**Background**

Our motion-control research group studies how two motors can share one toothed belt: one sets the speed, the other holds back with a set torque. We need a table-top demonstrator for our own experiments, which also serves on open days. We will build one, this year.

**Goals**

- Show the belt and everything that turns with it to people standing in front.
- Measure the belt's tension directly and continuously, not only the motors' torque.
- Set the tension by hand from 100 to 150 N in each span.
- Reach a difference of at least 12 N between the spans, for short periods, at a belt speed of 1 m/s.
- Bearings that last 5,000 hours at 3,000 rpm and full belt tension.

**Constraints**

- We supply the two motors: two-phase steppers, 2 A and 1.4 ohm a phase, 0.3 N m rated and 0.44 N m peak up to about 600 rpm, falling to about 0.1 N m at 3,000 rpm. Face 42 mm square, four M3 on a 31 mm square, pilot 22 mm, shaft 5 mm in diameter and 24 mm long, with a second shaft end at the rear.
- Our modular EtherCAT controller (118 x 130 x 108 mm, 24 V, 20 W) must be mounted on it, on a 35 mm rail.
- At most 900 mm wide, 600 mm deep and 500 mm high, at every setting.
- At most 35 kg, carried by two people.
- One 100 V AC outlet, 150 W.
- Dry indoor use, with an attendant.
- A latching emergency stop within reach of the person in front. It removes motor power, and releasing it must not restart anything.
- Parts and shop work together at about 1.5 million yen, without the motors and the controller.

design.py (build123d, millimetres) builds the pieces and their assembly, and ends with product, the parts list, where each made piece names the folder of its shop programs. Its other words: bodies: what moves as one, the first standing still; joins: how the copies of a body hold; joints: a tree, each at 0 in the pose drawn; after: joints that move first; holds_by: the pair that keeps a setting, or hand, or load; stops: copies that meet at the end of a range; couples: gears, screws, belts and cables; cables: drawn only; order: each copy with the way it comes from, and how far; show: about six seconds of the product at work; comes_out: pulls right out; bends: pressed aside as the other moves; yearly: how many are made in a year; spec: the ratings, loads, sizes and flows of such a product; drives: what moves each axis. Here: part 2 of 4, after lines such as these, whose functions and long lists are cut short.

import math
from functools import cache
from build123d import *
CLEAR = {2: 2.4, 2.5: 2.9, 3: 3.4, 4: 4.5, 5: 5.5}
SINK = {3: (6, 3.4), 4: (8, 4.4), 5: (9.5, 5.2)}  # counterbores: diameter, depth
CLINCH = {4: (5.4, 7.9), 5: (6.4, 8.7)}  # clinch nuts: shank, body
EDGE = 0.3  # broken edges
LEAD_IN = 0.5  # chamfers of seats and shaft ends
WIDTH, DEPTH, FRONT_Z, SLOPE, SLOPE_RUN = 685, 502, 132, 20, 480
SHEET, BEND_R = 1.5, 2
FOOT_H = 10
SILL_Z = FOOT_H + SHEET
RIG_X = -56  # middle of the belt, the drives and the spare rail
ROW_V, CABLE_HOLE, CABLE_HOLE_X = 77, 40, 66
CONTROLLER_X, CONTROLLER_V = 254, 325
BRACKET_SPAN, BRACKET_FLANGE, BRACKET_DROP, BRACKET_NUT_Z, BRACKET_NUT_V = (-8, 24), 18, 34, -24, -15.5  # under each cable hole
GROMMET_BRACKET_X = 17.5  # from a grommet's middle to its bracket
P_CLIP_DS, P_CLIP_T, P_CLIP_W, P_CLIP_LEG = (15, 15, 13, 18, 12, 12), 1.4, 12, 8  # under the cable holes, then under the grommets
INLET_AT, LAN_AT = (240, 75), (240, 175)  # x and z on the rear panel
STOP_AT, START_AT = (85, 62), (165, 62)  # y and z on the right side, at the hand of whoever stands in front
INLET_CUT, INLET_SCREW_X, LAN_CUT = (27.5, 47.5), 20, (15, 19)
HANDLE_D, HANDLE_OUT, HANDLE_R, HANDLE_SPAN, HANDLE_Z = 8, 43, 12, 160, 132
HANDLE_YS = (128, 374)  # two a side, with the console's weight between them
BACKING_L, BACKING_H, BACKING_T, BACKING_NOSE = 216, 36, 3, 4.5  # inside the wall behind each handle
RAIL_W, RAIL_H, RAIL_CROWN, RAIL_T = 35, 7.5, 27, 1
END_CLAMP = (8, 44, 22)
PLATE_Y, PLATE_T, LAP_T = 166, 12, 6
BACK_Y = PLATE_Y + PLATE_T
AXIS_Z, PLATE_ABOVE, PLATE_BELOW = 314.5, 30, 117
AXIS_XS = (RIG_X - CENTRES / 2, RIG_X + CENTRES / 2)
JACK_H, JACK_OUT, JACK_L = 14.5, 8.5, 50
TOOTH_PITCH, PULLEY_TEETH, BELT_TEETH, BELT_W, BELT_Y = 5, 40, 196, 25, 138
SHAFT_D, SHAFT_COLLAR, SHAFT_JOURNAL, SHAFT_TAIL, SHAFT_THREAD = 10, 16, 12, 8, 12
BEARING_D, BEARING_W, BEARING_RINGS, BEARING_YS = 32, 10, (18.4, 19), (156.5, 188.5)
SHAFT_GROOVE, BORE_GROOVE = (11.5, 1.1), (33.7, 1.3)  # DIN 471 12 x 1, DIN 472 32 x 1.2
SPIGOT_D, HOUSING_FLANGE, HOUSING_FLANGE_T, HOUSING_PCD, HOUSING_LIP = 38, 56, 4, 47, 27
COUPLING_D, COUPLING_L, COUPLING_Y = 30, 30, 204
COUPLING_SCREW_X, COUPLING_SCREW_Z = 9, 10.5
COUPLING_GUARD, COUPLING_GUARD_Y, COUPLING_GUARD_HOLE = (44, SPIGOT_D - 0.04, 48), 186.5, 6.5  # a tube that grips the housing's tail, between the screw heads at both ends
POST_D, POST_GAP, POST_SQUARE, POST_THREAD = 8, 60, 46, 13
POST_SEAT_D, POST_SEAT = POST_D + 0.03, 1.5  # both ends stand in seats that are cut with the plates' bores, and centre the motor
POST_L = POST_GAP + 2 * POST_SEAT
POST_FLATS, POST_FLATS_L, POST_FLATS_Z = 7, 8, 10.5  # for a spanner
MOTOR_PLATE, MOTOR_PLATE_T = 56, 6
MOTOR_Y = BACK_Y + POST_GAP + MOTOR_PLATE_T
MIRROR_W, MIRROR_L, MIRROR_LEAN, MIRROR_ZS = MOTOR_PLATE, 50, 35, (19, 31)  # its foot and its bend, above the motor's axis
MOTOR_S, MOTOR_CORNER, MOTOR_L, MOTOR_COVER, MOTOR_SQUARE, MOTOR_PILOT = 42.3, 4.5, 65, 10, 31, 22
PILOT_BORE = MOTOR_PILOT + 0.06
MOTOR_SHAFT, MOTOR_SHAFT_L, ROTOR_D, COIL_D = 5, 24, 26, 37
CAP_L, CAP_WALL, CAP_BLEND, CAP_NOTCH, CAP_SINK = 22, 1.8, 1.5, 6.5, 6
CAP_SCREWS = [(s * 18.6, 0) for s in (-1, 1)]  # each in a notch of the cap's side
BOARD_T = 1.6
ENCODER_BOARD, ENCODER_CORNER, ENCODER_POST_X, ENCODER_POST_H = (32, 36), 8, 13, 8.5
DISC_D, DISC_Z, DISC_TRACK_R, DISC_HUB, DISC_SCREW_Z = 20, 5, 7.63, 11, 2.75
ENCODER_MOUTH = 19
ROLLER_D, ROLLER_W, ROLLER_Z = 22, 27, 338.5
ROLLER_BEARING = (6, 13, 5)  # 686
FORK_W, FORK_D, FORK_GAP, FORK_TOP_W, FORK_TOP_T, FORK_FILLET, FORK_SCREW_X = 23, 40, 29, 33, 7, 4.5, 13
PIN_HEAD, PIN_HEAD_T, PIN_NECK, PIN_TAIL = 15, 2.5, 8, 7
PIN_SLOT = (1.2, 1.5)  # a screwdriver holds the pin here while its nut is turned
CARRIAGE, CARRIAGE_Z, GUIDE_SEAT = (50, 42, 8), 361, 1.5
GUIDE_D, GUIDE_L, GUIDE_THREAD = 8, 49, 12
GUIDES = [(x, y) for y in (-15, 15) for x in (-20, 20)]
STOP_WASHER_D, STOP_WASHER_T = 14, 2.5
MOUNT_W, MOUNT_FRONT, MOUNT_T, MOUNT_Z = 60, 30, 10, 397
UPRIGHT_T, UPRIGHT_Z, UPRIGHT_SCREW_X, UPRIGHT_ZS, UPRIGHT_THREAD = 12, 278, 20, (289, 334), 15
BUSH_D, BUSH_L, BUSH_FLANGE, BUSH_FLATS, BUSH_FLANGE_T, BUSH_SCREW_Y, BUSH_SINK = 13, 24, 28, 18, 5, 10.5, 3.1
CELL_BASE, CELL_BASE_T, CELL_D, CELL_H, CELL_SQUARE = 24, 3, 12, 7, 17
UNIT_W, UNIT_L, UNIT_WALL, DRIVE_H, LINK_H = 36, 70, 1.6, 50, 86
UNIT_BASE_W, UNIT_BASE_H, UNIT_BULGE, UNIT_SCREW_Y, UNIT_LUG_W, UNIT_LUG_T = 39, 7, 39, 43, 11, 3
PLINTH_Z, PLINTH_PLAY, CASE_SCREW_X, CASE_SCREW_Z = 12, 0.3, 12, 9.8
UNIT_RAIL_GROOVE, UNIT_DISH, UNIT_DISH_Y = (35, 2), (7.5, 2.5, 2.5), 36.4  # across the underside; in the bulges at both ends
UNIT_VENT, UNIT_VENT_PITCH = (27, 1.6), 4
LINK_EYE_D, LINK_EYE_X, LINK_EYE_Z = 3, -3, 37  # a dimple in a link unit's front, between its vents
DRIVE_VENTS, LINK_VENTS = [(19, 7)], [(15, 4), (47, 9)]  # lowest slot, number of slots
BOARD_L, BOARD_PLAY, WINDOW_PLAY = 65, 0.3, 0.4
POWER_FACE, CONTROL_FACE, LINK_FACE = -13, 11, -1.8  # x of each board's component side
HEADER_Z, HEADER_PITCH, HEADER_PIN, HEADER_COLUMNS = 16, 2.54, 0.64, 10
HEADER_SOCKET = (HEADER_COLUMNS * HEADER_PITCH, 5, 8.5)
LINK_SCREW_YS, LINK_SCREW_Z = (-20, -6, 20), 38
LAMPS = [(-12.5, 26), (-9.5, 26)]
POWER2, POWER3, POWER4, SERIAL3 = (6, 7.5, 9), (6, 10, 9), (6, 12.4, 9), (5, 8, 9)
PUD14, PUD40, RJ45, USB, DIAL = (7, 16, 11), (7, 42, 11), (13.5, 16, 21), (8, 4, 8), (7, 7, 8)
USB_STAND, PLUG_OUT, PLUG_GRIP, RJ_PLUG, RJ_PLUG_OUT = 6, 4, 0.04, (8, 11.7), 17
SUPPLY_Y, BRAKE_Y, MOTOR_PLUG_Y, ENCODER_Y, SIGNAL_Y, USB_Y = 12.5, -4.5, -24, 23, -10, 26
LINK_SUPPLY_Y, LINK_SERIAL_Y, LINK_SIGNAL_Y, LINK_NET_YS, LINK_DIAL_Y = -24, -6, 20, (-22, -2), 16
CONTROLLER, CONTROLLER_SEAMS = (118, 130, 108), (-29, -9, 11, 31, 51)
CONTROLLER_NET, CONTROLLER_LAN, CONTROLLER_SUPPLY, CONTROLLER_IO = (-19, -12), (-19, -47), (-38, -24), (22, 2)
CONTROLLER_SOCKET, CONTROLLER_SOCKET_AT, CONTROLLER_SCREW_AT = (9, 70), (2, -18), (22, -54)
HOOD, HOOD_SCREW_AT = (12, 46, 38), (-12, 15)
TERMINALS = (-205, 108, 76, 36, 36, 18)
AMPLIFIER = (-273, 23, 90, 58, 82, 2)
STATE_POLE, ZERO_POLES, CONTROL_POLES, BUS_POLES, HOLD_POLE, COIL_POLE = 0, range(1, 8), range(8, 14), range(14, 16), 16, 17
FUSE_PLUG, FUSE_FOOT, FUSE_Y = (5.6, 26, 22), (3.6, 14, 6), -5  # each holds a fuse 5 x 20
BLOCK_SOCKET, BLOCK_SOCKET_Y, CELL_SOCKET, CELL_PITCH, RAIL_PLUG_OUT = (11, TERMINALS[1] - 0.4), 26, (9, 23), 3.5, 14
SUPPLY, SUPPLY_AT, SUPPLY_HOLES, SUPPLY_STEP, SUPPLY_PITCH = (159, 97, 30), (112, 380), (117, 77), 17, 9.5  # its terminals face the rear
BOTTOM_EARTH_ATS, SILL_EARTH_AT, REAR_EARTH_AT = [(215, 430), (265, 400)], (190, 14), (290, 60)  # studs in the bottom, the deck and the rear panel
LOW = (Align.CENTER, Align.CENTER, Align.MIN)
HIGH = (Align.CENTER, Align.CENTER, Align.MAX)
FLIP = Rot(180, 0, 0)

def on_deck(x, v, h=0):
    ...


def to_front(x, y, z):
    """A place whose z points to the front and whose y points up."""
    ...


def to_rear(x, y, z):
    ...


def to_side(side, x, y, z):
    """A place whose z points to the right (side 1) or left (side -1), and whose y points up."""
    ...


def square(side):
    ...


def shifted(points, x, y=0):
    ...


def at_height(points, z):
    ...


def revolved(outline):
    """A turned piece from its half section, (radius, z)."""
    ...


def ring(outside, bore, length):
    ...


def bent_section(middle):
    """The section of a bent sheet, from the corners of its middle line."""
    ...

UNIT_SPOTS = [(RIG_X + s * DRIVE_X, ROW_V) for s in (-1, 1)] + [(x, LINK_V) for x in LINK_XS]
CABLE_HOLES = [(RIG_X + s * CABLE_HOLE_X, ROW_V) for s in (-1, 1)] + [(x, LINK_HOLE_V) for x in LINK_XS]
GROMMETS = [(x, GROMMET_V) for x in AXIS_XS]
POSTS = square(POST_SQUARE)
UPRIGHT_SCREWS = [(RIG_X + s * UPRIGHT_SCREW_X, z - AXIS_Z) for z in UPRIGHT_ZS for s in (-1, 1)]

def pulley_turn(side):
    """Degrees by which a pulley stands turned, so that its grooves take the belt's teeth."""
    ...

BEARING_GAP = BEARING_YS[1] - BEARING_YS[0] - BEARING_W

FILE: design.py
BEARING_SPACER, SHAFT_SPACER = (BEARING_D - 0.2, HOUSING_LIP, BEARING_GAP), (SHAFT_COLLAR, SHAFT_JOURNAL + 0.2, BEARING_GAP)


def make_bearing_spacer():
    return ring(*BEARING_SPACER)


def make_shaft_spacer():
    """The rear bearing is pressed up to it, so the balls bear none of that force"""
    return ring(*SHAFT_SPACER)


def tapped_rod(d, length, thread, depth):
    """A rod with a chamfer and a tapped hole at each end."""
    with BuildPart() as rod:
        Cylinder(d / 2, length, align=LOW)
        chamfer(rod.edges().filter_by(GeomType.CIRCLE), EDGE)
        with Locations(Pos(0, 0, length), FLIP):
            Hole(thread / 2, depth)
    return rod.part


def make_motor_post():
    with BuildPart() as post:
        add(tapped_rod(POST_D, POST_L, 4, POST_THREAD))
        with Locations((0, 0, POST_FLATS_Z)):
            with GridLocations(POST_FLATS + POST_D, 0, 2, 1):
                Box(POST_D, POST_D, POST_FLATS_L, mode=Mode.SUBTRACT)
    return post.part


def make_motor_plate():
    """The motor lies on z = 0, the posts on the other face."""
    with BuildPart() as plate:
        with BuildSketch():
            RectangleRounded(MOTOR_PLATE, MOTOR_PLATE, 2)
        extrude(amount=-MOTOR_PLATE_T)
        CounterSinkHole(PILOT_BORE / 2, PILOT_BORE / 2 + LEAD_IN, counter_sink_angle=90)
        with Locations(*square(MOTOR_SQUARE)):
            Hole(CLEAR[3] / 2)
        with Locations(*[Pos(x, y, -MOTOR_PLATE_T) * FLIP for x, y in POSTS]):
            CounterBoreHole(CLEAR[4] / 2, POST_SEAT_D / 2, POST_SEAT)
    return plate.part


def make_coupling():
    """Slit aluminium coupling with a clamp hub at each end; the wider bore is at +z."""
    with BuildPart() as coupling:
        Cylinder(COUPLING_D / 2, COUPLING_L)
        chamfer(coupling.edges().filter_by(GeomType.CIRCLE), LEAD_IN)
        Cylinder(SHAFT_TAIL / 2, COUPLING_L, align=LOW, mode=Mode.SUBTRACT)
        Cylinder(MOTOR_SHAFT / 2, COUPLING_L, align=HIGH, mode=Mode.SUBTRACT)
        Cylinder(SHAFT_TAIL / 2 + 1, 12, mode=Mode.SUBTRACT)
        for z, turn in ((-5.5, 0), (-2, 90), (2, 270), (5.5, 0)):  # flexure slits
            with Locations(Location((0, 0, z), (0, 0, turn)) * Pos(7, 0, 0)):
                Box(COUPLING_D, COUPLING_D, 0.8, mode=Mode.SUBTRACT)
        for z in (-COUPLING_SCREW_Z, COUPLING_SCREW_Z):
            with Locations((COUPLING_D / 2, 0, z)):
                Box(COUPLING_D, 1, 10, mode=Mode.SUBTRACT)
            with Locations(to_rear(COUPLING_SCREW_X, COUPLING_D / 2, z)):
                CounterBoreHole(CLEAR[3] / 2, SINK[3][0] / 2, COUPLING_D / 2 - 5, COUPLING_D / 2)
                Hole(3 / 2, COUPLING_D)
    return coupling.part


def make_coupling_guard():
    """Clear tube, in the coupling's own place; the clamp screws go in through its two holes"""
    with BuildPart() as guard:
        with Locations((0, 0, COUPLING_Y + COUPLING_L / 2 - COUPLING_GUARD_Y - COUPLING_GUARD[2])):
            add(ring(*COUPLING_GUARD))
        with Locations(*[to_rear(COUPLING_SCREW_X, COUPLING_GUARD[0] / 2, s * COUPLING_SCREW_Z) for s in (-1, 1)]):
            Hole(COUPLING_GUARD_HOLE / 2, COUPLING_GUARD[0] / 2)
    return guard.part


def make_coupling_mirror():
    """Shows the coupling over the plate; x and z from the motor's axis, y from the motor plate's back"""
    (low, bend), lean = MIRROR_ZS, math.radians(MIRROR_LEAN)
    section = bent_section([(SHEET / 2, low), (SHEET / 2, bend), (SHEET / 2 - MIRROR_L * math.sin(lean), bend + MIRROR_L * math.cos(lean))])
    with BuildPart() as plate:
        extrude(Plane.YZ * section, amount=MIRROR_W / 2, both=True)
        fillet(plate.edges().filter_by(lambda e: abs(e.length - SHEET) < 0.01).group_by(Axis.Z)[-1], 3)
        add(to_front(0, 0, 0) * motor_block(1, 10, inset=-0.3), mode=Mode.SUBTRACT)  # it straddles the motor
        with Locations(*[to_rear(s * POST_SQUARE / 2, SHEET, POST_SQUARE / 2) for s in (-1, 1)]):
            Hole(CLEAR[4] / 2, SHEET)
    return plate.part


def motor_block(top, length, corner=MOTOR_CORNER, inset=0):
    with BuildPart() as block:
        with Locations((0, 0, top)):
            Box(MOTOR_S - 2 * inset, MOTOR_S - 2 * inset, length, align=HIGH)
        chamfer(block.edges().filter_by(Axis.Z), corner)
    return block.part


MOTOR_BEARING_ZS = (-6, 1 - MOTOR_L)
MOTOR_LEAD_Z = MOTOR_COVER / 2 - MOTOR_L


def make_motor_covers():
    with BuildPart() as covers:
        add(motor_block(0, MOTOR_COVER))
        add(motor_block(MOTOR_COVER - MOTOR_L, MOTOR_COVER))
        Cylinder(MOTOR_PILOT / 2, 2, align=LOW)
        with Locations((0, 0, -MOTOR_L / 2)):
            Cylinder(COIL_D / 2, MOTOR_L - 13, mode=Mode.SUBTRACT)
            Cylinder(16 / 2, MOTOR_L - 2, mode=Mode.SUBTRACT)  # seats of the 625 bearings
        Hole(MOTOR_SHAFT / 2 + 1)
        with Locations(*square(MOTOR_SQUARE)):
            Hole(3 / 2, 5)
        with Locations(Pos(0, 0, -MOTOR_L) * FLIP):
            with GridLocations(2 * ENCODER_POST_X, 0, 2, 1):
                Cylinder(2.2, ENCODER_POST_H, align=LOW)
                with Locations((0, 0, ENCODER_POST_H)):
                    Hole(2 / 2, 6)
        with Locations(*[Pos(x, y, -MOTOR_L) * FLIP for x, y in CAP_SCREWS]):
            Hole(2.5 / 2, 6)
        with Locations((0, -MOTOR_S / 2, MOTOR_LEAD_Z)):  # the leads' outlet
            Box(9, 5, 7)
    return covers.part


def make_motor_stator():
    with BuildPart() as stator:
        add(motor_block(-MOTOR_COVER, MOTOR_L - 2 * MOTOR_COVER, MOTOR_CORNER + 1))
        Hole(ROTOR_D / 2 + 0.1)
        extrude(coil_slots(0), amount=MOTOR_L, dir=(0, 0, -1), mode=Mode.SUBTRACT)
    return stator.part


def coil_slots(inset):
    """The eight slots between the stator's poles."""
    with BuildSketch() as slots:
        Circle(COIL_D / 2 - inset)
        Circle(ROTOR_D / 2 + 1.2 + inset, mode=Mode.SUBTRACT)
        with PolarLocations(COIL_D / 2, 8):
            Rectangle(COIL_D / 2, 4 + 2 * inset, mode=Mode.SUBTRACT)
    return slots.sketch


def make_motor_winding():
    with BuildPart() as winding:
        extrude(Pos(0, 0, -MOTOR_COVER) * coil_slots(0.2), amount=MOTOR_L - 2 * MOTOR_COVER, dir=(0, 0, -1))
        with Locations((0, 0, -MOTOR_COVER), (0, 0, MOTOR_COVER - MOTOR_L - 3)):  # end turns
            add(ring(COIL_D - 0.4, ROTOR_D + 2.8, 3))
    return winding.part


def make_motor_rotor():
    """Shaft, magnet and two cups of 50 teeth, half a tooth apart."""
    cup = (MOTOR_L - 2 * MOTOR_COVER - 3) / 2
    with BuildPart() as rotor:
        with Locations((0, 0, MOTOR_SHAFT_L)):
            Cylinder(MOTOR_SHAFT / 2 - 0.01, MOTOR_SHAFT_L + MOTOR_L + DISC_Z, align=HIGH)
        with Locations((0, 0, -MOTOR_L / 2)):
            Cylinder(4, MOTOR_L - 12.2)
            Cylinder(ROTOR_D / 2 - 2, 3)
        for z, turn in ((-MOTOR_COVER, 0), (MOTOR_COVER + cup - MOTOR_L, 3.6)):
            with BuildSketch(Plane.XY.offset(z)):
                Circle(ROTOR_D / 2 - 0.1)
                with PolarLocations(ROTOR_D / 2, 50, turn):
                    Rectangle(1.6, 0.8, mode=Mode.SUBTRACT)
            extrude(amount=-cup)
    return rotor.part


# The encoder's pieces stand on the motor's rear face; z points away from the motor, y up.
def make_code_disc():
    """Reflective disc of 400 lines on a hub with a set screw"""
    bore, hub = MOTOR_SHAFT / 2, DISC_HUB / 2
    with BuildPart() as disc:
        add(revolved([(bore, 1), (hub, 1), (hub, DISC_Z - 0.5), (DISC_D / 2, DISC_Z - 0.5), (DISC_D / 2, DISC_Z), (bore, DISC_Z)]))
        with Locations(to_rear(0, hub, DISC_SCREW_Z)):
            Hole(2 / 2, hub)
    return disc.part


def make_encoder_board():
    with BuildPart() as board:
        with BuildSketch() as flat:
            Rectangle(*ENCODER_BOARD)
            chamfer(flat.vertices(), ENCODER_CORNER)
            with GridLocations(2 * ENCODER_POST_X, 0, 2, 1):
                Circle(1.1, mode=Mode.SUBTRACT)
        extrude(amount=BOARD_T)
    return board.part


ENCODER_SOCKET_Z = ENCODER_POST_H + BOARD_T + PUD14[0] / 2


def make_encoder_cap():
    seat, pillar = CAP_L - CAP_SINK, MOTOR_S / 2 - CAP_SCREWS[1][0]
    with BuildSketch() as notches:
        with Locations(*[(math.copysign(MOTOR_S / 2, x), y) for x, y in CAP_SCREWS]):
            SlotCenterToCenter(2 * pillar, CAP_NOTCH)
    with BuildSketch() as bosses:
        offset(notches.sketch, CAP_WALL)
    with BuildPart() as room:
        add(motor_block(CAP_L - CAP_WALL, CAP_L, MOTOR_CORNER - 1, CAP_WALL))
        with Locations(*CAP_SCREWS):
            Cylinder(pillar - 0.2, CAP_L, align=LOW, mode=Mode.SUBTRACT)
        extrude(Pos(0, 0, seat - CAP_WALL) * bosses.sketch, amount=CAP_L, dir=(0, 0, 1), mode=Mode.SUBTRACT)
    with BuildPart() as cap:
        add(motor_block(CAP_L, CAP_L))
        fillet(cap.faces().sort_by(Axis.Z)[-1].edges(), CAP_BLEND)
        add(room.part, mode=Mode.SUBTRACT)
        extrude(Pos(0, 0, seat) * notches.sketch, amount=CAP_SINK, dir=(0, 0, 1), mode=Mode.SUBTRACT)
        with Locations(*at_height(CAP_SCREWS, seat)):
            Hole(CLEAR[2.5] / 2)
        with Locations((0, -MOTOR_S / 2, ENCODER_SOCKET_Z)):  # window for the plug
            Box(PUD14[1], 3 * CAP_WALL, PUD14[0], mode=Mode.SUBTRACT)
    return cap.part


# ================================================================ Roller mount; x = 0 and y = 0 over the roller's middle
UPRIGHT_Y = BACK_Y - BELT_Y + UPRIGHT_T / 2
UPRIGHT_H = MOUNT_Z - UPRIGHT_Z
MOUNT_SCREWS = [(s * UPRIGHT_SCREW_X, UPRIGHT_Y) for s in (-1, 1)]
BUSH_SCREWS = [(x, y + s * BUSH_SCREW_Y) for x, y in GUIDES for s in (-1, 1)]
FORK_SCREWS = [(s * FORK_SCREW_X, 0) for s in (-1, 1)]
FORK_DROP = CARRIAGE_Z - ROLLER_Z
FORK_THREADS, FORK_THREAD = [to_rear(x, FORK_DROP, 0) for x, _ in FORK_SCREWS], FORK_TOP_T + 2
UPRIGHT_HOLES = shifted(UPRIGHT_SCREWS, -RIG_X, AXIS_Z - UPRIGHT_Z)
UPRIGHT_THREADS = [to_rear(x, UPRIGHT_H, -UPRIGHT_T / 2) for x, _ in MOUNT_SCREWS]
GUIDE_BORE = GUIDE_D + 0.03


def make_upright():
    """y = 0 is its lower end."""
    with BuildPart() as upright:
        with BuildSketch():
            RectangleRounded(MOUNT_W, UPRIGHT_H, 1, align=(Align.CENTER, Align.MIN))
            with Locations(*UPRIGHT_HOLES):
                Circle(CLEAR[5] / 2, mode=Mode.SUBTRACT)
        extrude(amount=-UPRIGHT_T)
        with Locations(*UPRIGHT_THREADS):
            Hole(5 / 2, UPRIGHT_THREAD)
    return upright.part


def make_top_plate():
    with BuildPart() as plate:
        with BuildSketch():
            with Locations((0, -MOUNT_FRONT)):
                RectangleRounded(MOUNT_W, MOUNT_FRONT + UPRIGHT_Y + UPRIGHT_T / 2, 2, align=(Align.CENTER, Align.MIN))
        extrude(amount=-MOUNT_T)
        chamfer(plate.faces().sort_by(Axis.Z)[-1].edges(), EDGE)
        Hole(8 / 2)
        with Locations(*GUIDES):
            CounterSinkHole(BUSH_D / 2, BUSH_D / 2 + EDGE, counter_sink_angle=90)
        with Locations(*BUSH_SCREWS):
            Hole(3 / 2)
        with Locations(*MOUNT_SCREWS):
            CounterBoreHole(CLEAR[5] / 2, SINK[5][0] / 2, SINK[5][1])
    return plate.part


def make_ball_bush():
    with BuildPart() as bush:
        Cylinder(BUSH_FLANGE / 2, BUSH_FLANGE_T, align=LOW)
        Box(BUSH_FLATS, BUSH_FLANGE, BUSH_FLANGE_T, align=LOW, mode=Mode.INTERSECT)
        Cylinder(BUSH_D / 2 - 0.005, BUSH_L - BUSH_FLANGE_T, align=HIGH)
        with Locations((0, 0, BUSH_FLANGE_T)):
            CounterBoreHole(GUIDE_D / 2 + 0.02, BUSH_D / 2 - 1, 0.5)
            with GridLocations(0, 2 * BUSH_SCREW_Y, 1, 2):
                CounterBoreHole(3.5 / 2, 3, BUSH_SINK)
    return bush.part


def make_guide_shaft():
    return tapped_rod(GUIDE_D, GUIDE_L, 4, GUIDE_THREAD)


def make_stop_washer():
    return ring(STOP_WASHER_D, CLEAR[4], STOP_WASHER_T)


def make_carriage():
    with BuildPart() as carriage:
        with BuildSketch():
            RectangleRounded(*CARRIAGE[:2], 2)
        extrude(amount=-CARRIAGE[2])
        with Locations(*GUIDES):
            CounterBoreHole(CLEAR[4] / 2, GUIDE_BORE / 2, GUIDE_SEAT)
        with Locations(*[Pos(x, y, -CARRIAGE[2]) * FLIP for x, y in GUIDES]):
            CounterBoreHole(CLEAR[4] / 2, SINK[4][0] / 2, SINK[4][1])
        with Locations(*FORK_SCREWS):
            CounterBoreHole(CLEAR[3] / 2, SINK[3][0] / 2, SINK[3][1])
        with Locations(*square(CELL_SQUARE)):
            Hole(2.5 / 2)
    return carriage.part


def make_load_cell():
    with BuildPart() as cell:
        Box(CELL_BASE, CELL_BASE, CELL_BASE_T, align=LOW)
        fillet(cell.edges().filter_by(Axis.Z), 1.5)
        Cylinder(CELL_D / 2, CELL_H - 1, align=LOW)
        Cylinder(2, CELL_H, align=LOW)  # the button
        with Locations(to_rear(0, 0, CELL_BASE_T + 1.4)):  # the lead's outlet
            Cylinder(1.4, CELL_D / 2 + 2, align=LOW)
        with Locations(*square(CELL_SQUARE)):
            Hole(CLEAR[2.5] / 2)
    return cell.part


@cache
def fork_outline():
    """Seen from the front, about the roller's axis."""
    stem, top, under = FORK_W / 2, FORK_TOP_W / 2, FORK_DROP - FORK_TOP_T
    with BuildSketch() as outline:
        with BuildLine():
            Polyline((stem, 0), (stem, under), (top, under), (top, FORK_DROP), (-top, FORK_DROP), (-top, under), (-stem, under), (-stem, 0))
            ThreePointArc((-stem, 0), (0, -stem), (stem, 0))
        make_face()
        fillet(outline.vertices().filter_by(lambda v: abs(abs(v.X) - stem) + abs(v.Y - under) < 0.01), FORK_FILLET)
    return outline.sketch


def make_roller_fork():
    """z points to the front, along the roller's axis."""
    with BuildPart() as fork:
        extrude(fork_outline(), amount=FORK_D / 2, both=True)
        with Locations((0, FORK_DROP - FORK_TOP_T)):
            Box(FORK_TOP_W, 2 * FORK_DROP, FORK_GAP, align=(Align.CENTER, Align.MAX, Align.CENTER), mode=Mode.SUBTRACT)
        Hole(ROLLER_BEARING[0] / 2)
        Cylinder(PIN_NECK / 2, FORK_D, align=LOW, mode=Mode.SUBTRACT)
        with Locations(*FORK_THREADS):
            Hole(3 / 2, FORK_THREAD)
    return fork.part


ROLLER_LIP = ROLLER_BEARING[1] - 2
ROLLER_SEAT = ROLLER_BEARING[1] - 0.01  # N7


def make_roller():
    rim, seat, end, floor = ROLLER_D / 2, ROLLER_SEAT / 2, ROLLER_W / 2, ROLLER_W / 2 - ROLLER_BEARING[2]
    half = [(rim, end - LEAD_IN), (rim - LEAD_IN, end), (seat + EDGE, end), (seat, end - EDGE), (seat, floor), (ROLLER_LIP / 2, floor)]
    return revolved(half + [(r, -z) for r, z in reversed(half)])


# Along the pin, from the roller's middle: head, neck, bearing seat, relief and M5 end
PIN_ZS = (FORK_D / 2 + 0.1 + PIN_HEAD_T, FORK_D / 2 + 0.1, ROLLER_W / 2, 2.5 - FORK_D / 2, 0.5 - FORK_D / 2, -FORK_D / 2 - PIN_TAIL)
PIN_DS = (PIN_HEAD, PIN_NECK - 0.04, ROLLER_BEARING[0] - 0.02, 3.8, 5)


def make_roller_pin():
    steps = [(d / 2, z) for d, *ends in zip(PIN_DS, PIN_ZS, PIN_ZS[1:]) for z in ends]
    with BuildPart() as pin:
        add(revolved([(0, PIN_ZS[0]), *steps, (0, PIN_ZS[-1])]))
        ends = pin.edges().filter_by(GeomType.CIRCLE).sort_by(Axis.Z)
        chamfer([ends[0], ends[-1]], LEAD_IN)
        with Locations((0, 0, PIN_ZS[-1])):
            Box(PIN_HEAD, *PIN_SLOT, align=LOW, mode=Mode.SUBTRACT)
    return pin.part


ROLLER_SLEEVE = (PIN_NECK, ROLLER_BEARING[0] + 0.1, ROLLER_W - 2 * ROLLER_BEARING[2])
ROLLER_SPACER = (PIN_NECK, ROLLER_BEARING[0] + 0.1, (FORK_GAP - ROLLER_W) / 2)


def make_roller_sleeve():
    return ring(*ROLLER_SLEEVE)


def make_roller_spacer():
    return ring(*ROLLER_SPACER)


# ================================================================ Drives and link units
CASE_INSIDE = (UNIT_W - 2 * UNIT_WALL, UNIT_L - 2 * UNIT_WALL)
PLINTH = tuple(size - 2 * PLINTH_PLAY for size in CASE_INSIDE)
CASE_SCREWS = [to(x, s * UNIT_L / 2, CASE_SCREW_Z) for s, to in ((-1, to_front), (1, to_rear)) for x in (-CASE_SCREW_X, CASE_SCREW_X)]
PLINTH_THREADS, CASE_THREAD = [screw * Pos(0, 0, -UNIT_WALL - PLINTH_PLAY) for screw in CASE_SCREWS], 6
DRIVE_BOARD_H, LINK_BOARD_H = (h - UNIT_WALL - BOARD_PLAY - PLINTH_Z for h in (DRIVE_H, LINK_H))
LINK_BACK = LINK_FACE - BOARD_T
STANDOFF_L = LINK_BACK + CASE_INSIDE[0] / 2


def beside(face, way, size, y, stand=0):
    """Middle (x, y) of a socket that stands on a board's face."""
    return face + way * (stand + size[0] / 2), y


SUPPLY_SPOT, BRAKE_SPOT = beside(POWER_FACE, 1, POWER3, SUPPLY_Y), beside(POWER_FACE, 1, POWER2, BRAKE_Y)
MOTOR_SPOT = beside(POWER_FACE, 1, POWER4, MOTOR_PLUG_Y)
USB_SPOT = beside(POWER_FACE, 1, USB, USB_Y, USB_STAND)
ENCODER_SPOT, SIGNAL_SPOT = beside(CONTROL_FACE, -1, PUD14, ENCODER_Y), beside(CONTROL_FACE, -1, PUD40, SIGNAL_Y)
LINK_SUPPLY_SPOT, LINK_SERIAL_SPOT = beside(LINK_BACK, -1, POWER4, LINK_SUPPLY_Y), beside(LINK_BACK, -1, SERIAL3, LINK_SERIAL_Y)
LINK_SIGNAL_SPOT = beside(LINK_BACK, -1, PUD14, LINK_SIGNAL_Y)
LINK_NET_SPOTS = [beside(LINK_FACE, 1, RJ45, y) for y in LINK_NET_YS]
LINK_DIAL_SPOT, LINK_USB_SPOT = beside(LINK_FACE, 1, DIAL, LINK_DIAL_Y), beside(LINK_FACE, 1, USB, USB_Y, USB_STAND)
UNIT_DISHES = [(x * (UNIT_BASE_W + UNIT_LUG_W - 2) / 2, 2 * y * UNIT_DISH_Y) for x, y in square(1)]


@cache
def unit_base_outline(lugs):
    """The base seen from above, with or without its two screw lugs."""
    side, end, neck = UNIT_BASE_W / 2, UNIT_L / 2 + 1, UNIT_LUG_W / 2
    with BuildSketch() as outline:
        with BuildLine():
            Line((side, 0), (side, end))
            ThreePointArc((side, end), ((side + neck) / 2, UNIT_BULGE), (neck - 1, end))
            Line((neck - 1, end), (0, end))
            mirror(about=Plane.YZ)
            mirror(about=Plane.XZ)
        make_face()
        if lugs:
            SlotCenterToCenter(2 * UNIT_SCREW_Y, UNIT_LUG_W, rotation=90)
        fillet(outline.vertices().filter_by(lambda v: 1 < abs(v.X) < neck + 0.01 and end - 0.01 < abs(v.Y) < UNIT_BULGE), 2.2)
    return outline.sketch


def make_unit_base():
    with BuildPart() as base:
        extrude(unit_base_outline(True), amount=UNIT_LUG_T, dir=(0, 0, 1))
        extrude(unit_base_outline(False), amount=UNIT_BASE_H, dir=(0, 0, 1))
        with BuildSketch():
            RectangleRounded(*PLINTH, 2)
        extrude(amount=PLINTH_Z)
        with GridLocations(0, 2 * UNIT_SCREW_Y, 1, 2):
            Hole(CLEAR[4] / 2)
        with Locations(*PLINTH_THREADS):
            Hole(2 / 2, CASE_THREAD)
        Box(UNIT_BASE_W, *UNIT_RAIL_GROOVE, align=LOW, mode=Mode.SUBTRACT)
        with BuildSketch(Plane.XY.offset(UNIT_BASE_H)):
            with Locations(*UNIT_DISHES):
                SlotOverall(*UNIT_DISH[:2])
        extrude(amount=-UNIT_DISH[2], mode=Mode.SUBTRACT)
    return base.part


def unit_case(height, vents, boards, windows):
    """A hood with vents in both ends, guides for its upright boards (middle x of each), and windows (spot, socket) on top."""
    with BuildPart() as case:
        with Locations((0, 0, UNIT_BASE_H)):
            Box(UNIT_W, UNIT_L, height - UNIT_BASE_H, align=LOW)
            chamfer(case.edges().filter_by(Axis.Z) + case.faces().sort_by(Axis.Z)[-1].edges(), 0.4)
            Box(*CASE_INSIDE, height - UNIT_BASE_H - UNIT_WALL, align=LOW, mode=Mode.SUBTRACT)
        with Locations(*[(0, 0, z + k * UNIT_VENT_PITCH) for z, count in vents for k in range(count)]):
            Box(UNIT_VENT[0], UNIT_L, UNIT_VENT[1], mode=Mode.SUBTRACT)
        guide = height - UNIT_WALL - PLINTH_Z - 0.5
        with Locations(*[(x, 0, PLINTH_Z + 0.5) for x in boards]):
            with GridLocations(0, CASE_INSIDE[1] - 2, 1, 2):
                Box(BOARD_T + 3.6, 2, guide, align=LOW)
            Box(BOARD_T + 2 * BOARD_PLAY, BOARD_L + 2 * BOARD_PLAY, guide, align=LOW, mode=Mode.SUBTRACT)
        for (x, y), (wide, long, _) in windows:
            with Locations((x, y, height)):
                Box(wide + 2 * WINDOW_PLAY, long + 2 * WINDOW_PLAY, UNIT_WALL + guide, align=HIGH, mode=Mode.SUBTRACT)
        with Locations(*CASE_SCREWS):
            Hole(CLEAR[2] / 2, UNIT_WALL)
    return case.part


def make_drive_case():
    windows = [(SUPPLY_SPOT, POWER3), (BRAKE_SPOT, POWER2), (MOTOR_SPOT, POWER4), (USB_SPOT, USB), (ENCODER_SPOT, PUD14), (SIGNAL_SPOT, PUD40)]
    with BuildPart() as case:
        add(unit_case(DRIVE_H, DRIVE_VENTS, (POWER_FACE - BOARD_T / 2, CONTROL_FACE + BOARD_T / 2), windows))
        with Locations(*at_height(LAMPS, DRIVE_H)):
            Hole(1, UNIT_WALL)
    return case.part


def make_link_case():
    windows = [(LINK_SUPPLY_SPOT, POWER4), (LINK_SERIAL_SPOT, SERIAL3), (LINK_SIGNAL_SPOT, PUD14), (LINK_DIAL_SPOT, DIAL), (LINK_USB_SPOT, USB), *[(spot, RJ45) for spot in LINK_NET_SPOTS]]
    with BuildPart() as case:
        add(unit_case(LINK_H, LINK_VENTS, (LINK_FACE - BOARD_T / 2,), windows))
        with Locations(*[to_side(-1, -UNIT_W / 2, y, LINK_SCREW_Z) for y in LINK_SCREW_YS]):
            Hole(CLEAR[2] / 2, UNIT_WALL)
        with Locations(to_front(LINK_EYE_X, -UNIT_L / 2, LINK_EYE_Z)):
            Hole(LINK_EYE_D / 2, UNIT_WALL / 2)
    return case.part


def upright_board(height):
    """y = 0 is the edge that stands on the base"""
    with BuildPart() as board:
        Box(BOARD_L, height, BOARD_T, align=(Align.CENTER, Align.MIN, Align.MIN))
    return board.part


def make_power_board():
    return upright_board(DRIVE_BOARD_H)


def make_control_board():
    return upright_board(DRIVE_BOARD_H)


def make_link_board():
    return upright_board(LINK_BOARD_H)


def make_board_header():
    """Stacking header between a drive's two boards"""
    stack = CONTROL_FACE - POWER_FACE - HEADER_SOCKET[2]
    with BuildPart() as header:
        with Locations((0, 0, 1.25), (0, 0, stack - 1.25)):
            Box(*HEADER_SOCKET[:2], 2.5)
        with GridLocations(HEADER_PITCH, HEADER_PITCH, HEADER_COLUMNS, 2):
            Box(HEADER_PIN, HEADER_PIN, stack + 6, align=LOW)
    return header.part


def make_header_socket():
    with BuildPart() as socket:
        Box(*HEADER_SOCKET, align=LOW)
        with Locations((0, 0, HEADER_SOCKET[2])):
            with GridLocations(HEADER_PITCH, HEADER_PITCH, HEADER_COLUMNS, 2):
                Box(HEADER_PIN - PLUG_GRIP, HEADER_PIN - PLUG_GRIP, 6.5, align=HIGH, mode=Mode.SUBTRACT)
    return socket.part


def make_standoff():
    """Soldered to the link board"""
    with BuildPart() as standoff:
        Cylinder(2.2, STANDOFF_L, align=HIGH)
        Hole(2 / 2, 6)
    return standoff.part


# Sockets and plugs: the socket's mouth is z = 0; a rib on the plug keys it.
def plug_section(size, grip=0):
    with BuildSketch() as section:
        Rectangle(size[0] - 2 + grip, size[1] - 1.6 + grip)
        with Locations((size[0] / 2 - 1, size[1] / 4)):
            Rectangle(0.8, 1.2)
    return section.sketch


def make_socket(size):
    with BuildPart() as socket:
        Box(*size, align=HIGH)
        extrude(plug_section(size), amount=6, dir=(0, 0, -1), mode=Mode.SUBTRACT)
    return socket.part


def make_plug(size, rows, ways, pitch, out=PLUG_OUT):
    with BuildPart() as plug:
        extrude(plug_section(size, PLUG_GRIP), amount=6, dir=(0, 0, -1))
        Box(size[0] - 0.8, size[1] - 0.6, out, align=LOW)
        with Locations((0, 0, out)):
            with GridLocations(pitch, pitch, rows, ways):
                Box(pitch - 0.6, pitch - 0.6, 1, align=HIGH, mode=Mode.SUBTRACT)
    return plug.part


def network_mouth(grip=0):
    """RJ45: the plug's section with its latch."""
    with BuildSketch() as mouth:
        Rectangle(RJ_PLUG[0] + grip, RJ_PLUG[1] + grip)
        with Locations((RJ_PLUG[0] / 2, 0)):
            Rectangle(3.6, 4)
    return mouth.sketch


def make_network_socket():
    with BuildPart() as socket:
        Box(*RJ45, align=HIGH)
        extrude(network_mouth(), amount=13, dir=(0, 0, -1), mode=Mode.SUBTRACT)
    return socket.part


def make_network_plug():
    with BuildPart() as plug:
        extrude(network_mouth(PLUG_GRIP), amount=13, dir=(0, 0, -1))
        Box(RJ_PLUG[0] + 2, RJ_PLUG[1] + 1.6, RJ_PLUG_OUT - 7, align=LOW)
        fillet(plug.edges().filter_by(Axis.Z).group_by(Axis.Z)[-1], 1.5)
        with Locations((0, 0, RJ_PLUG_OUT - 7)):  # the boot
            Cone(4.8, 3.8, 7, align=LOW)
    return plug.part


def make_usb_socket():
    with BuildPart() as socket:
        Box(*USB, align=HIGH)
        Box(USB[0] - 0.8, USB[1] - 0.8, 5, align=HIGH, mode=Mode.SUBTRACT)
        with Locations((0, 0.4, -1)):
            Box(USB[0] - 3, 1, 4, align=HIGH)
        with Locations((-USB[0] / 2, 0, -4)):
            Box(USB_STAND, USB[1], 4, align=(Align.MAX, Align.CENTER, Align.MAX))
    return socket.part


def make_address_dial():
    with BuildPart() as dial:
        with Locations((0, 0, -1)):
            Box(DIAL[0], DIAL[1], DIAL[2] - 1, align=HIGH)
        Cylinder(2.4, 1, align=HIGH)
        Box(3.4, 0.7, 0.8, align=HIGH, mode=Mode.SUBTRACT)
    return dial.part


# ================================================================ Controller and switchgear
def rail_clip(width):
    """What a unit leaves free for the rail: its hooks reach under both lips."""
    with BuildPart() as room:
        Box(width, RAIL_W - 1.2, RAIL_H, align=LOW)
        with Locations((0, 0, RAIL_H)):
            Box(width, RAIL_W + 0.1, RAIL_T + 0.02, align=HIGH)
    return room.part


def make_end_clamp():
    """Its screw wedges it on the rail"""
    with BuildPart() as clamp:
        with Locations((0, 0, 2)):
            Box(*END_CLAMP[:2], END_CLAMP[2] - 2, align=LOW)
        add(rail_clip(END_CLAMP[0]), mode=Mode.SUBTRACT)
        with Locations((0, 0, END_CLAMP[2])):
            Hole(2.8, 4)
    return clamp.part


def make_controller():
    w, l, h = CONTROLLER
    with BuildPart() as controller:
        with Locations((0, 0, 0.5)):
            Box(w, l, h - 0.5, align=LOW)
        add(rail_clip(w), mode=Mode.SUBTRACT)
        with Locations((-w / 2, l / 2, h), (-w / 2, -l / 2, h)):  # the supply module's cut corners
            Box(20, 18, 66, mode=Mode.SUBTRACT)
        with Locations(*[(x, s * l / 2, 14 + 4.7 * k) for x in (-39, -15, 9, 33) for s in (-1, 1) for k in range(13)]):  # vents
            Box(21, 8, 2.2, mode=Mode.SUBTRACT)
        with Locations(*[(0, s * l / 2, z) for s in (-1, 1) for z in (77, 92)]):  # seams of the hood
            Box(w, 1.6, 0.8, mode=Mode.SUBTRACT)
        with Locations(*[(x - 10, -l / 2, 100) for x in CONTROLLER_SEAMS[1:]]):  # latches of the modules
            Box(13, 2, 6, mode=Mode.SUBTRACT)
        with BuildSketch(Plane.XY.offset(h)):  # seams of the modules, and the battery's lid
            with Locations(*[(x, 0) for x in CONTROLLER_SEAMS]):
                Rectangle(0.6, l)
            with Locations((-44, 18)):
                Rectangle(27, 47)
                Rectangle(25.8, 45.8, mode=Mode.SUBTRACT)
            with Locations((-48, -8)):  # a hollow for the fingernail
                Circle(3)
        extrude(amount=-1, mode=Mode.SUBTRACT)
        with BuildSketch(Plane.XY.offset(h)):  # sunk fields beside the supply's plug, and round a module's screw
            with Locations((-50, -33)):
                RectangleRounded(13, 38, 2)
            with Locations(CONTROLLER_SCREW_AT):
                Rectangle(9, 11)
                Circle(2.5, mode=Mode.SUBTRACT)
                Rectangle(5, 0.8)
        extrude(amount=-2, mode=Mode.SUBTRACT)
        with Locations((-w / 2, 14, 92), (-w / 2, 49, 65)):  # catches in its side
            Box(3, 3, 5, mode=Mode.SUBTRACT)
        extrude(display_outline().moved(Pos(0, 0, h)), amount=1, dir=(0, 0, -1), mode=Mode.SUBTRACT)
        with BuildSketch(Plane.XY.offset(h)):  # switches, lamps and the empty sockets
            with Locations((-22, 52)):
                Rectangle(7, 8)
            with Locations((-22, 36)):
                Rectangle(9, 14)
            with Locations((-25, 19)):
                Rectangle(3, 7)
            with Locations((1, 48)):
                with GridLocations(5, 5.3, 2, 4):
                    Circle(1.1)
            with Locations((16, 56)):
                with GridLocations(5, 0, 2, 1):
                    Circle(1.1)
            with Locations((-19, -25)):
                Rectangle(8, 6)
            with Locations((22, -37)):
                Rectangle(7, 17)
            with Locations(CONTROLLER_SOCKET_AT):
                Rectangle(*CONTROLLER_SOCKET)
        extrude(amount=-6, mode=Mode.SUBTRACT)
        for spot in (CONTROLLER_NET, CONTROLLER_LAN):
            extrude(Pos(*spot, h) * network_mouth(), amount=13, dir=(0, 0, -1), mode=Mode.SUBTRACT)
        extrude(Pos(*CONTROLLER_SUPPLY, h) * plug_section(POWER4), amount=6, dir=(0, 0, -1), mode=Mode.SUBTRACT)
        extrude(Pos(*CONTROLLER_IO, h) * plug_section(PUD40), amount=6, dir=(0, 0, -1), mode=Mode.SUBTRACT)
    return controller.part


def display_outline():
    left, right, rear = -CONTROLLER[0] / 2, CONTROLLER_SEAMS[0] - 0.3, CONTROLLER[1] / 2
    with BuildSketch() as outline:
        Polygon((left, 43), (right, 43), (right, rear), (left + 10, rear), (left + 10, rear - 9), (left, rear - 9), align=None)
    return outline.sketch

def make_controller_fittings():
    """Its dark display window and its 40-way socket."""
    with BuildPart() as fittings:
        extrude(display_outline(), amount=1, dir=(0, 0, -1))
        with Locations(CONTROLLER_SOCKET_AT):
            Box(*CONTROLLER_SOCKET, 6, align=HIGH)
            with GridLocations(0, CONTROLLER_SOCKET[1] + 5, 1, 2):  # the nuts that take a plug's screws
                Cylinder(2.4, 3, align=LOW)
                Cylinder(1.2, 3, align=LOW, mode=Mode.SUBTRACT)
            with GridLocations(2.54, 2.54, 2, 20):
                Box(1.2, 1.2, 2, align=HIGH, mode=Mode.SUBTRACT)
    return fittings.part


def make_hooded_plug():
    with BuildPart() as plug:
        with BuildSketch(Plane.YZ):
            Polygon((-HOOD[1] / 2, 0), (HOOD[1] / 2, 0), (HOOD[1] / 2, 14), (9, HOOD[2]), (-HOOD[1] / 2 + 4, HOOD[2]), (-HOOD[1] / 2, HOOD[2] - 6), align=None)
        extrude(amount=HOOD[0] / 2, both=True)
        chamfer(plug.edges(), 0.8)
        with BuildSketch(Plane.YZ.offset(-HOOD[0] / 2)):  # the sunk screw that joins its halves
            with Locations(HOOD_SCREW_AT):
                Circle(2.8)
                Circle(2.2, mode=Mode.SUBTRACT)
                Rectangle(4.6, 0.7)
        extrude(amount=1, mode=Mode.SUBTRACT)
        extrude(plug_section(PUD40, PLUG_GRIP), amount=6, dir=(0, 0, -1))
    return plug.part


def pole(unit, number, side):
    """(x, y, z) of a terminal on a rail unit's front (side -1) or rear shoulder."""
    _, width, length, shoulder, _, poles = unit
    return (number + 0.5 - poles / 2) * width / poles, side * (length / 2 - 7), shoulder


def make_rail_unit(unit, lever=False):
    _, width, length, shoulder, height, poles = unit
    with BuildPart() as body:
        with Locations((0, 0, 2)):
            Box(width, length, shoulder - 2, align=LOW)
            Box(width, length - 30, height - 2, align=LOW)
        add(rail_clip(width), mode=Mode.SUBTRACT)
        with Locations(*[pole(unit, k, side) for k in range(poles) for side in (-1, 1)]):
            Hole(2.2, 1)
        if lever:
            with Locations((0, 6, height)):
                Box(width - 6, 7, 9, align=LOW)
    return body.part


BLOCK_MOUTH = Pos(0, BLOCK_SOCKET_Y, TERMINALS[4]) * Rot(0, 0, 90)
CELL_MOUTH = Pos(0, 0, AMPLIFIER[4])
FUSE_SEATS = {k: Pos(pole(TERMINALS, k, -1)[0], FUSE_Y, TERMINALS[4]) for k in (*CONTROL_POLES, *BUS_POLES)}


def make_terminal_block():
    """Each pole runs from a screw at the front, through its fuse if it has one, to a contact of the socket at the rear"""
    _, width, length, _, height, poles = TERMINALS
    with BuildPart() as block:
        with Locations((0, 0, 2)):
            Box(width, length, height - 2, align=LOW)
        add(rail_clip(width), mode=Mode.SUBTRACT)
        with Locations(*[pole(TERMINALS, k, -1) for k in range(poles)]):
            Hole(2.2, 1)
        with Locations(*FUSE_SEATS.values()):
            Box(*FUSE_FOOT, align=HIGH, mode=Mode.SUBTRACT)
        extrude(BLOCK_MOUTH * plug_section(BLOCK_SOCKET), amount=6, dir=(0, 0, -1), mode=Mode.SUBTRACT)
    return block.part


def make_fuse_plug():
    with BuildPart() as plug:
        Box(*FUSE_PLUG, align=LOW)
        chamfer(plug.edges().filter_by(Axis.X).group_by(Axis.Z)[-1], 3)
        Box(FUSE_FOOT[0] + PLUG_GRIP, FUSE_FOOT[1] + PLUG_GRIP, FUSE_FOOT[2], align=HIGH)
    return plug.part


def make_cell_amplifier():
    """The load cell and the output share a plug on its top"""
    with BuildPart() as amplifier:
        add(make_rail_unit(AMPLIFIER))
        extrude(CELL_MOUTH * plug_section(CELL_SOCKET), amount=6, dir=(0, 0, -1), mode=Mode.SUBTRACT)
    return amplifier.part


def supply_terminal(number):
    """L, N, earth, 0 V twice, 24 V twice."""
    return SUPPLY[0] / 2 - SUPPLY_STEP / 2, 3 - SUPPLY[1] / 2 + (number + 0.5) * SUPPLY_PITCH, SUPPLY[2] - 10.5


def make_power_supply():
    l, w, h = SUPPLY
    x, y, z = supply_terminal(3)
    with BuildPart() as supply:
        with Locations((-SUPPLY_STEP / 2, 0)):
            Box(l - SUPPLY_STEP, w, h, align=LOW)
        Box(l, w, 1.5, align=LOW)
        with Locations((x - 1, y)):
            Box(SUPPLY_STEP - 2, 7 * SUPPLY_PITCH + 1.5, z - 2.5, align=LOW)
            with GridLocations(0, SUPPLY_PITCH, 1, 8):
                Box(SUPPLY_STEP - 2, 1.5, h - 5, align=LOW)
        with Locations(*[supply_terminal(k) for k in range(7)]):
            Cylinder(3.3, 2.5, align=HIGH)
        with Locations((-SUPPLY_STEP / 2, 0, h)):
            with GridLocations(8, 8, 16, 10):
                Hole(2.5, 1)
        with GridLocations(*SUPPLY_HOLES, 2, 2):
            Cylinder(3 / 2, 3, align=LOW, mode=Mode.SUBTRACT)
    return supply.part


INLET_FLANGE_T, INLET_BEHIND = 3, 24
INLET_TABS = [(-4, 17.5), (4, 17.5), (0, -11.5)]  # switched L and N, earth


def make_mains_inlet():
    """IEC 60320 C14 with fuse drawer and rocker switch"""
    with BuildPart() as inlet:
        with BuildSketch():
            RectangleRounded(31, 51.5, 2)
            SlotCenterToCenter(2 * INLET_SCREW_X, 10)
        extrude(amount=INLET_FLANGE_T)
        with BuildSketch():
            RectangleRounded(INLET_CUT[0] - 0.4, INLET_CUT[1] - 0.4, 2.3)
        extrude(amount=-INLET_BEHIND)
        with BuildSketch(Plane.XY.offset(INLET_FLANGE_T)):
            with Locations((0, -13.5)):
                Polygon((-12.3, -8.3), (12.3, -8.3), (12.3, 3.3), (7.3, 8.3), (-7.3, 8.3), (-12.3, 3.3), align=None)
        extrude(amount=-16.5, mode=Mode.SUBTRACT)
        with Locations((-7, -15.5, -14), (7, -15.5, -14), (0, -11.5, -14)):
            Box(2, 4, 15.5, align=LOW)
        with Locations(*at_height(INLET_TABS, -INLET_BEHIND)):
            Box(0.8, 4.8, 8, align=HIGH)
        with Locations(Location((0, 14, INLET_FLANGE_T), (0, 9, 0))):
            Box(17.6, 12.6, 4)
        with Locations((0, 0.3, INLET_FLANGE_T)):
            Box(23, 7, 1.6)
        with GridLocations(2 * INLET_SCREW_X, 0, 2, 1):
            Hole(CLEAR[3] / 2)
    return inlet.part


BUTTON_THREAD, BEZEL_D, BEZEL_H, BUTTON_SCREW_Y = 22, 29.5, 11, 14
STOP_BARREL, STOP_DEEP, STOP_TRAVEL, STOP_RING, STOP_BLOCK_X = 13, 47, 5, (29, 6), 5
START_BARREL, START_DEEP, START_TRAVEL, START_RING, START_BLOCK_X, START_D = 18, 52, 4, (28, 5), -10, 22.5


def make_button_ring(size):
    with BuildPart() as fixing:
        with Locations((0, 0, -SHEET)):
            Cylinder(size[0] / 2, size[1], align=HIGH)
        Hole(BUTTON_THREAD / 2)
        with PolarLocations(size[0] / 2, 12):
            Hole(1)
    return fixing.part


def make_stop_body():
    with BuildPart() as body:
        Cylinder(BEZEL_D / 2, BEZEL_H, align=LOW)
        Cylinder(BUTTON_THREAD / 2, STOP_BARREL, align=HIGH)
        with Locations((0, 0, BEZEL_H)):
            Hole(9.1, STOP_TRAVEL + 4)
    return body.part


def make_stop_head():
    with BuildPart() as head:
        with Locations((0, 0, 39)):
            Cylinder(20, 19, align=HIGH)
        fillet(head.edges().group_by(Axis.Z)[-1], 9)
        with Locations((0, 0, 7)):
            Cylinder(9, 20, align=LOW)
    return head.part


def make_stop_contacts():
    """Two contact blocks on a coupling."""
    with BuildPart() as contacts:
        with Locations((0, 0, -STOP_BARREL)):
            Box(BEZEL_D, BEZEL_D, 6, align=HIGH)
            with GridLocations(2 * STOP_BLOCK_X, 0, 2, 1):
                Box(9.7, 38, STOP_DEEP - STOP_BARREL, align=HIGH)
    return contacts.part


def make_start_body():
    with BuildPart() as body:
        Cylinder(BEZEL_D / 2, BEZEL_H, align=LOW)
        chamfer(body.edges().sort_by(Axis.Z)[-1], 2.2)
        Cylinder(BUTTON_THREAD / 2, START_BARREL, align=HIGH)
        with Locations((0, 0, BEZEL_H)):
            Hole(START_D / 2 + 0.15, BEZEL_H - 1)
        with Locations((0, BUTTON_THREAD / 2)):  # key for the panel's notch
            Box(3, 2.4, SHEET - 0.1, align=HIGH)
    return body.part


def make_start_head():
    with BuildPart() as head:
        with Locations((0, 0, BEZEL_H)):
            Cylinder(START_D / 2, BEZEL_H - START_TRAVEL - 1, align=HIGH)
        fillet(head.edges().sort_by(Axis.Z)[-1], 0.8)
    return head.part


def make_start_contacts():
    """One contact block on a collar."""
    with BuildPart() as contacts:
        with Locations((0, 0, 4 - START_BARREL)):
            Box(30, 40, 10, align=HIGH)
            Hole(BUTTON_THREAD / 2, 4)
        with Locations((START_BLOCK_X, 0, -START_DEEP)):
            Box(9.6, 38, 28, align=LOW)
    return contacts.part


def make_lan_coupler():
    """RJ45 coupler that snaps into the rear panel"""
    w, l = LAN_CUT
    with BuildPart() as coupler:
        Box(w + 4, l + 4, 2, align=LOW)
        Box(w - 0.6, l - 0.6, 30, align=HIGH)
        with BuildSketch(Plane.YZ):
            for s in (-1, 1):
                Polygon((s * (l / 2 - 0.4), -SHEET - 0.05), (s * (l / 2 + 0.6), -SHEET - 0.05), (s * (l / 2 - 0.4), -8), align=None)
        extrude(amount=3, both=True)
        for place in (Pos(0, 0, 2), Pos(0, 0, -17)):
            extrude(place * network_mouth(), amount=13, dir=(0, 0, -1), mode=Mode.SUBTRACT)
    return coupler.part


# ================================================================ Standard parts
CAP_HEAD = {2.5: (4.5, 2), 3: (5.5, 2.5), 4: (7, 3), 5: (8.5, 4)}  # head, key
PAN_HEAD = {2: (4, 1.6), 3: (5.6, 2.4), 4: (8, 3.1), 5: (9.5, 3.7)}  # head, height
NUT = {3: (5.5, 2.4), 4: (7, 3.2), 5: (8, 4.7), 8: (13, 6.8)}  # across flats, height
WASHER = {3: (7, 3.2, 0.5), 4: (9, 4.3, 0.8), 5: (10, 5.3, 1)}
WAVE_WASHER = (9, 4.3, 0.5)
FOOT_SEAT, TAG_T = 2.8, 0.75


def hexagon(across):
    with BuildSketch() as flat:
        RegularPolygon(across / 2, 6, major_radius=False)
    return flat.sketch


@cache
def cap_screw(d, length):
    with BuildPart() as screw:
        Cylinder(CAP_HEAD[d][0] / 2, d, align=LOW)
        chamfer(screw.edges().sort_by(Axis.Z)[-1], d / 12)
        Cylinder(d / 2, length, align=HIGH)
        extrude(Pos(0, 0, d) * hexagon(CAP_HEAD[d][1]), amount=-0.55 * d, mode=Mode.SUBTRACT)
    return screw.part


@cache
def pan_screw(d, length):
    head, height = PAN_HEAD[d]
    with BuildPart() as screw:
        Cylinder(head / 2, height, align=LOW)
        fillet(screw.edges().sort_by(Axis.Z)[-1], 0.55 * height)
        Cylinder(d / 2, length, align=HIGH)
        with Locations(Pos(0, 0, height), Pos(0, 0, height) * Rot(0, 0, 90)):
            Box(d, d / 5, height, mode=Mode.SUBTRACT)
    return screw.part


@cache
def hexagon_bolt(d, length):
    with BuildPart() as bolt:
        extrude(hexagon(NUT[d][0]), amount=0.7 * d)
        Cylinder(d / 2, length, align=HIGH)
    return bolt.part


def set_screw(d, length):
    with BuildPart() as screw:
        Cylinder(d / 2, length, align=HIGH)
        chamfer(screw.edges().filter_by(GeomType.CIRCLE), 0.075 * d)
        extrude(hexagon(d / 2), amount=-d / 2, mode=Mode.SUBTRACT)
    return screw.part


@cache
def nut(d):
    with BuildPart() as piece:
        Cylinder(0.58 * NUT[d][0], NUT[d][1], align=LOW)
        chamfer(piece.edges().filter_by(GeomType.CIRCLE), 0.075 * NUT[d][0])
        extrude(hexagon(NUT[d][0]), amount=NUT[d][1], mode=Mode.INTERSECT)
        Hole(d / 2)
    return piece.part


def make_insert_nut():
    with BuildPart() as piece:
        add(nut(5))
        Cylinder(3.75, 6.2, align=LOW)
        Hole(5 / 2)
    return piece.part


@cache
def clinch_nut(d):
    shank, body = CLINCH[d]
    return revolved([(d / 2, -0.9), (shank / 2, -0.9), (shank / 2, 0), (body / 2, 0), (body / 2, 2), (d / 2, 2)])


def make_key(length, side):
    with BuildPart() as key:
        with BuildSketch():
            SlotOverall(length, side)
        extrude(amount=side)
    return key.part


def make_shaft_circlip():
    inner = SHAFT_GROOVE[0] / 2
    with BuildPart() as clip:
        with BuildSketch():
            with Locations((0, 0.35)):
                Circle(inner + 1.45)
            with Locations((0, -inner - 1)):
                Rectangle(10, 4.6)
            Circle(inner + 3.3, mode=Mode.INTERSECT)
            Circle(inner, mode=Mode.SUBTRACT)
            Rectangle(3.3, 4 * inner, align=(Align.CENTER, Align.MAX), mode=Mode.SUBTRACT)
            with Locations((-3.3, -6.6), (3.3, -6.6)):
                Circle(0.85, mode=Mode.SUBTRACT)
        extrude(amount=1)
    return clip.part


def make_bore_circlip():
    outer = BORE_GROOVE[0] / 2
    with BuildPart() as clip:
        with BuildSketch():
            Circle(outer)
            with Locations((0, -0.65)):
                Circle(outer - 2.55, mode=Mode.SUBTRACT)
            with Locations((0, 3.5 - outer)):
                Rectangle(17, 5.4)
            Circle(outer, mode=Mode.INTERSECT)
            Rectangle(6.6, 2 * outer, align=(Align.CENTER, Align.MAX), mode=Mode.SUBTRACT)
            with Locations((-5.8, -12.8), (5.8, -12.8)):
                Circle(1.25, mode=Mode.SUBTRACT)
        extrude(amount=1.2)
    return clip.part


def make_foot():
    return revolved([(2.15, 0), (10, 0), (8.6, 1 - FOOT_H), (7.6, -FOOT_H), (4.5, -FOOT_H), (4.5, -FOOT_SEAT), (2.15, -FOOT_SEAT)])


def make_grommet(hole, bore, flange, lip):
    with BuildPart() as grommet:
        with Locations((0, 0, lip / 2), (0, 0, -SHEET - lip / 2)):
            Cylinder(flange / 2, lip)
        fillet(grommet.edges().filter_by(GeomType.CIRCLE), 0.4 * lip)
        Cylinder(hole / 2, SHEET, align=HIGH)
        Hole(bore / 2)
        fillet(grommet.edges().filter_by(GeomType.CIRCLE).filter_by(lambda e: abs(e.radius - bore / 2) < 0.01), 0.2 * lip)
    return grommet.part


def p_clip_middle(d):
    """The middle of the bundle, from the clip's screw: along its seat, and off it."""
    return d / 2 + P_CLIP_LEG, d / 2 + P_CLIP_T


def make_p_clip(d):
    """Drawn shut, with its legs pressed together."""
    with BuildPart() as clip:
        with BuildSketch(Plane.XZ):
            with Locations((-P_CLIP_W / 2, 0)):
                Rectangle(p_clip_middle(d)[0] + P_CLIP_W / 2, 2 * P_CLIP_T, align=(Align.MIN, Align.MIN))
            with Locations(p_clip_middle(d)):
                Circle(d / 2 + P_CLIP_T)
                Circle(d / 2, mode=Mode.SUBTRACT)
        extrude(amount=P_CLIP_W / 2, both=True)
        Hole(5.3 / 2)
    return clip.part


def make_cable_tie(d):
    """Drawn tight round a cable."""
    with BuildPart() as tie:
        with BuildSketch():
            with Locations((0, d / 2)):
                Rectangle(5, 3.6, align=(Align.CENTER, Align.MIN))
            Circle(d / 2 + 1)
            Circle(d / 2 - 0.02, mode=Mode.SUBTRACT)
        extrude(amount=1.25, both=True)
    return tie.part


def make_earth_tag():
    """Its sleeve is bent up clear of the sheet."""
    with BuildPart() as tag:
        with BuildSketch():
            Circle(4)
            Rectangle(8, 2.8, align=(Align.MIN, Align.CENTER))
            Circle(2.15, mode=Mode.SUBTRACT)
        extrude(amount=TAG_T)
        with Locations(Location((7, 0, 2.15), (0, 90, 0))):
            Cylinder(2.15, 10, align=LOW)
    return tag.part


# ================================================================ Places
PLATES = to_front(0, PLATE_Y, AXIS_Z)
PULLEYS = [to_front(x, BELT_Y, AXIS_Z) * Rot(0, 0, pulley_turn(side)) for side, x in zip((-1, 1), AXIS_XS)]
HOUSINGS = [to_rear(x, BACK_Y, AXIS_Z) for x in AXIS_XS]
MOTORS = [to_front(x, MOTOR_Y, AXIS_Z) for x in AXIS_XS]
MOTOR_PLATES = [to_rear(x, MOTOR_Y, AXIS_Z) for x in AXIS_XS]
MOTOR_PLATE_SCREWS = [(x, y, SHEET if y < 0 else 0) for x, y in POSTS]  # y points down here; the upper two also hold the mirror
COUPLINGS = [to_front(x, COUPLING_Y + COUPLING_L / 2, AXIS_Z) for x in AXIS_XS]
ENCODERS = [motor * Pos(0, 0, -MOTOR_L) * Rot(0, 180, 0) for motor in MOTORS]
ENCODER_PLUGS = [e * Plane((0, -ENCODER_MOUTH, ENCODER_SOCKET_Z), x_dir=(0, 0, 1), z_dir=(0, -1, 0)).location for e in ENCODERS]
MOUNT = Pos(RIG_X, BELT_Y, 0)
ROLLER = to_front(RIG_X, BELT_Y, ROLLER_Z)
ROLLER_BEARINGS = [ROLLER * Pos(0, 0, z) for z in (ROLLER_W / 2 - ROLLER_BEARING[2], -ROLLER_W / 2)]
UNITS = [on_deck(*spot) for spot in UNIT_SPOTS]
DRIVES, LINKS = UNITS[:2], UNITS[2:]
CONTROLLER_TOP = on_deck(CONTROLLER_X, CONTROLLER_V, CONTROLLER[2])
JACK_Y = BACK_Y + JACK_OUT
INLET, LAN = (to_front(x, DEPTH + SHEET, z) * Rot(0, 180, 0) for x, z in (INLET_AT, LAN_AT))
STOP, START = (to_side(1, WIDTH / 2, y, z) for y, z in (STOP_AT, START_AT))
POWER_SUPPLY = Pos(*SUPPLY_AT, SILL_Z) * Rot(0, 0, 90)
# Each earth stud, with the ways in which its tags point
EARTH_STUDS = [
    (Pos(*BOTTOM_EARTH_ATS[0], FOOT_H), (180,)), (Pos(*BOTTOM_EARTH_ATS[1], FOOT_H), (45, 270)),
    (Pos(*SILL_EARTH_AT, SILL_Z), (0, 180)), (to_front(REAR_EARTH_AT[0], DEPTH + SHEET, REAR_EARTH_AT[1]), (90, 0)),
]
EARTH_TAGS = [stud * Pos(0, 0, SHEET + k * TAG_T) * Rot(0, 0, turn) for stud, turns in EARTH_STUDS for k, turn in enumerate(turns)]
HANDLES = [to_side(s, s * WIDTH / 2, y, HANDLE_Z) for s in (-1, 1) for y in HANDLE_YS]
BACKINGS = [to_side(1, s * (WIDTH / 2 - SHEET - BACKING_T / 2) - BACKING_T / 2, y, HANDLE_Z) for s in (-1, 1) for y in HANDLE_YS]
BRACKET_SPOTS = shifted(CABLE_HOLES, -CABLE_HOLE / 2, BRACKET_NUT_V) + shifted(GROMMETS, -GROMMET_BRACKET_X, -p_clip_middle(P_CLIP_DS[4])[0])
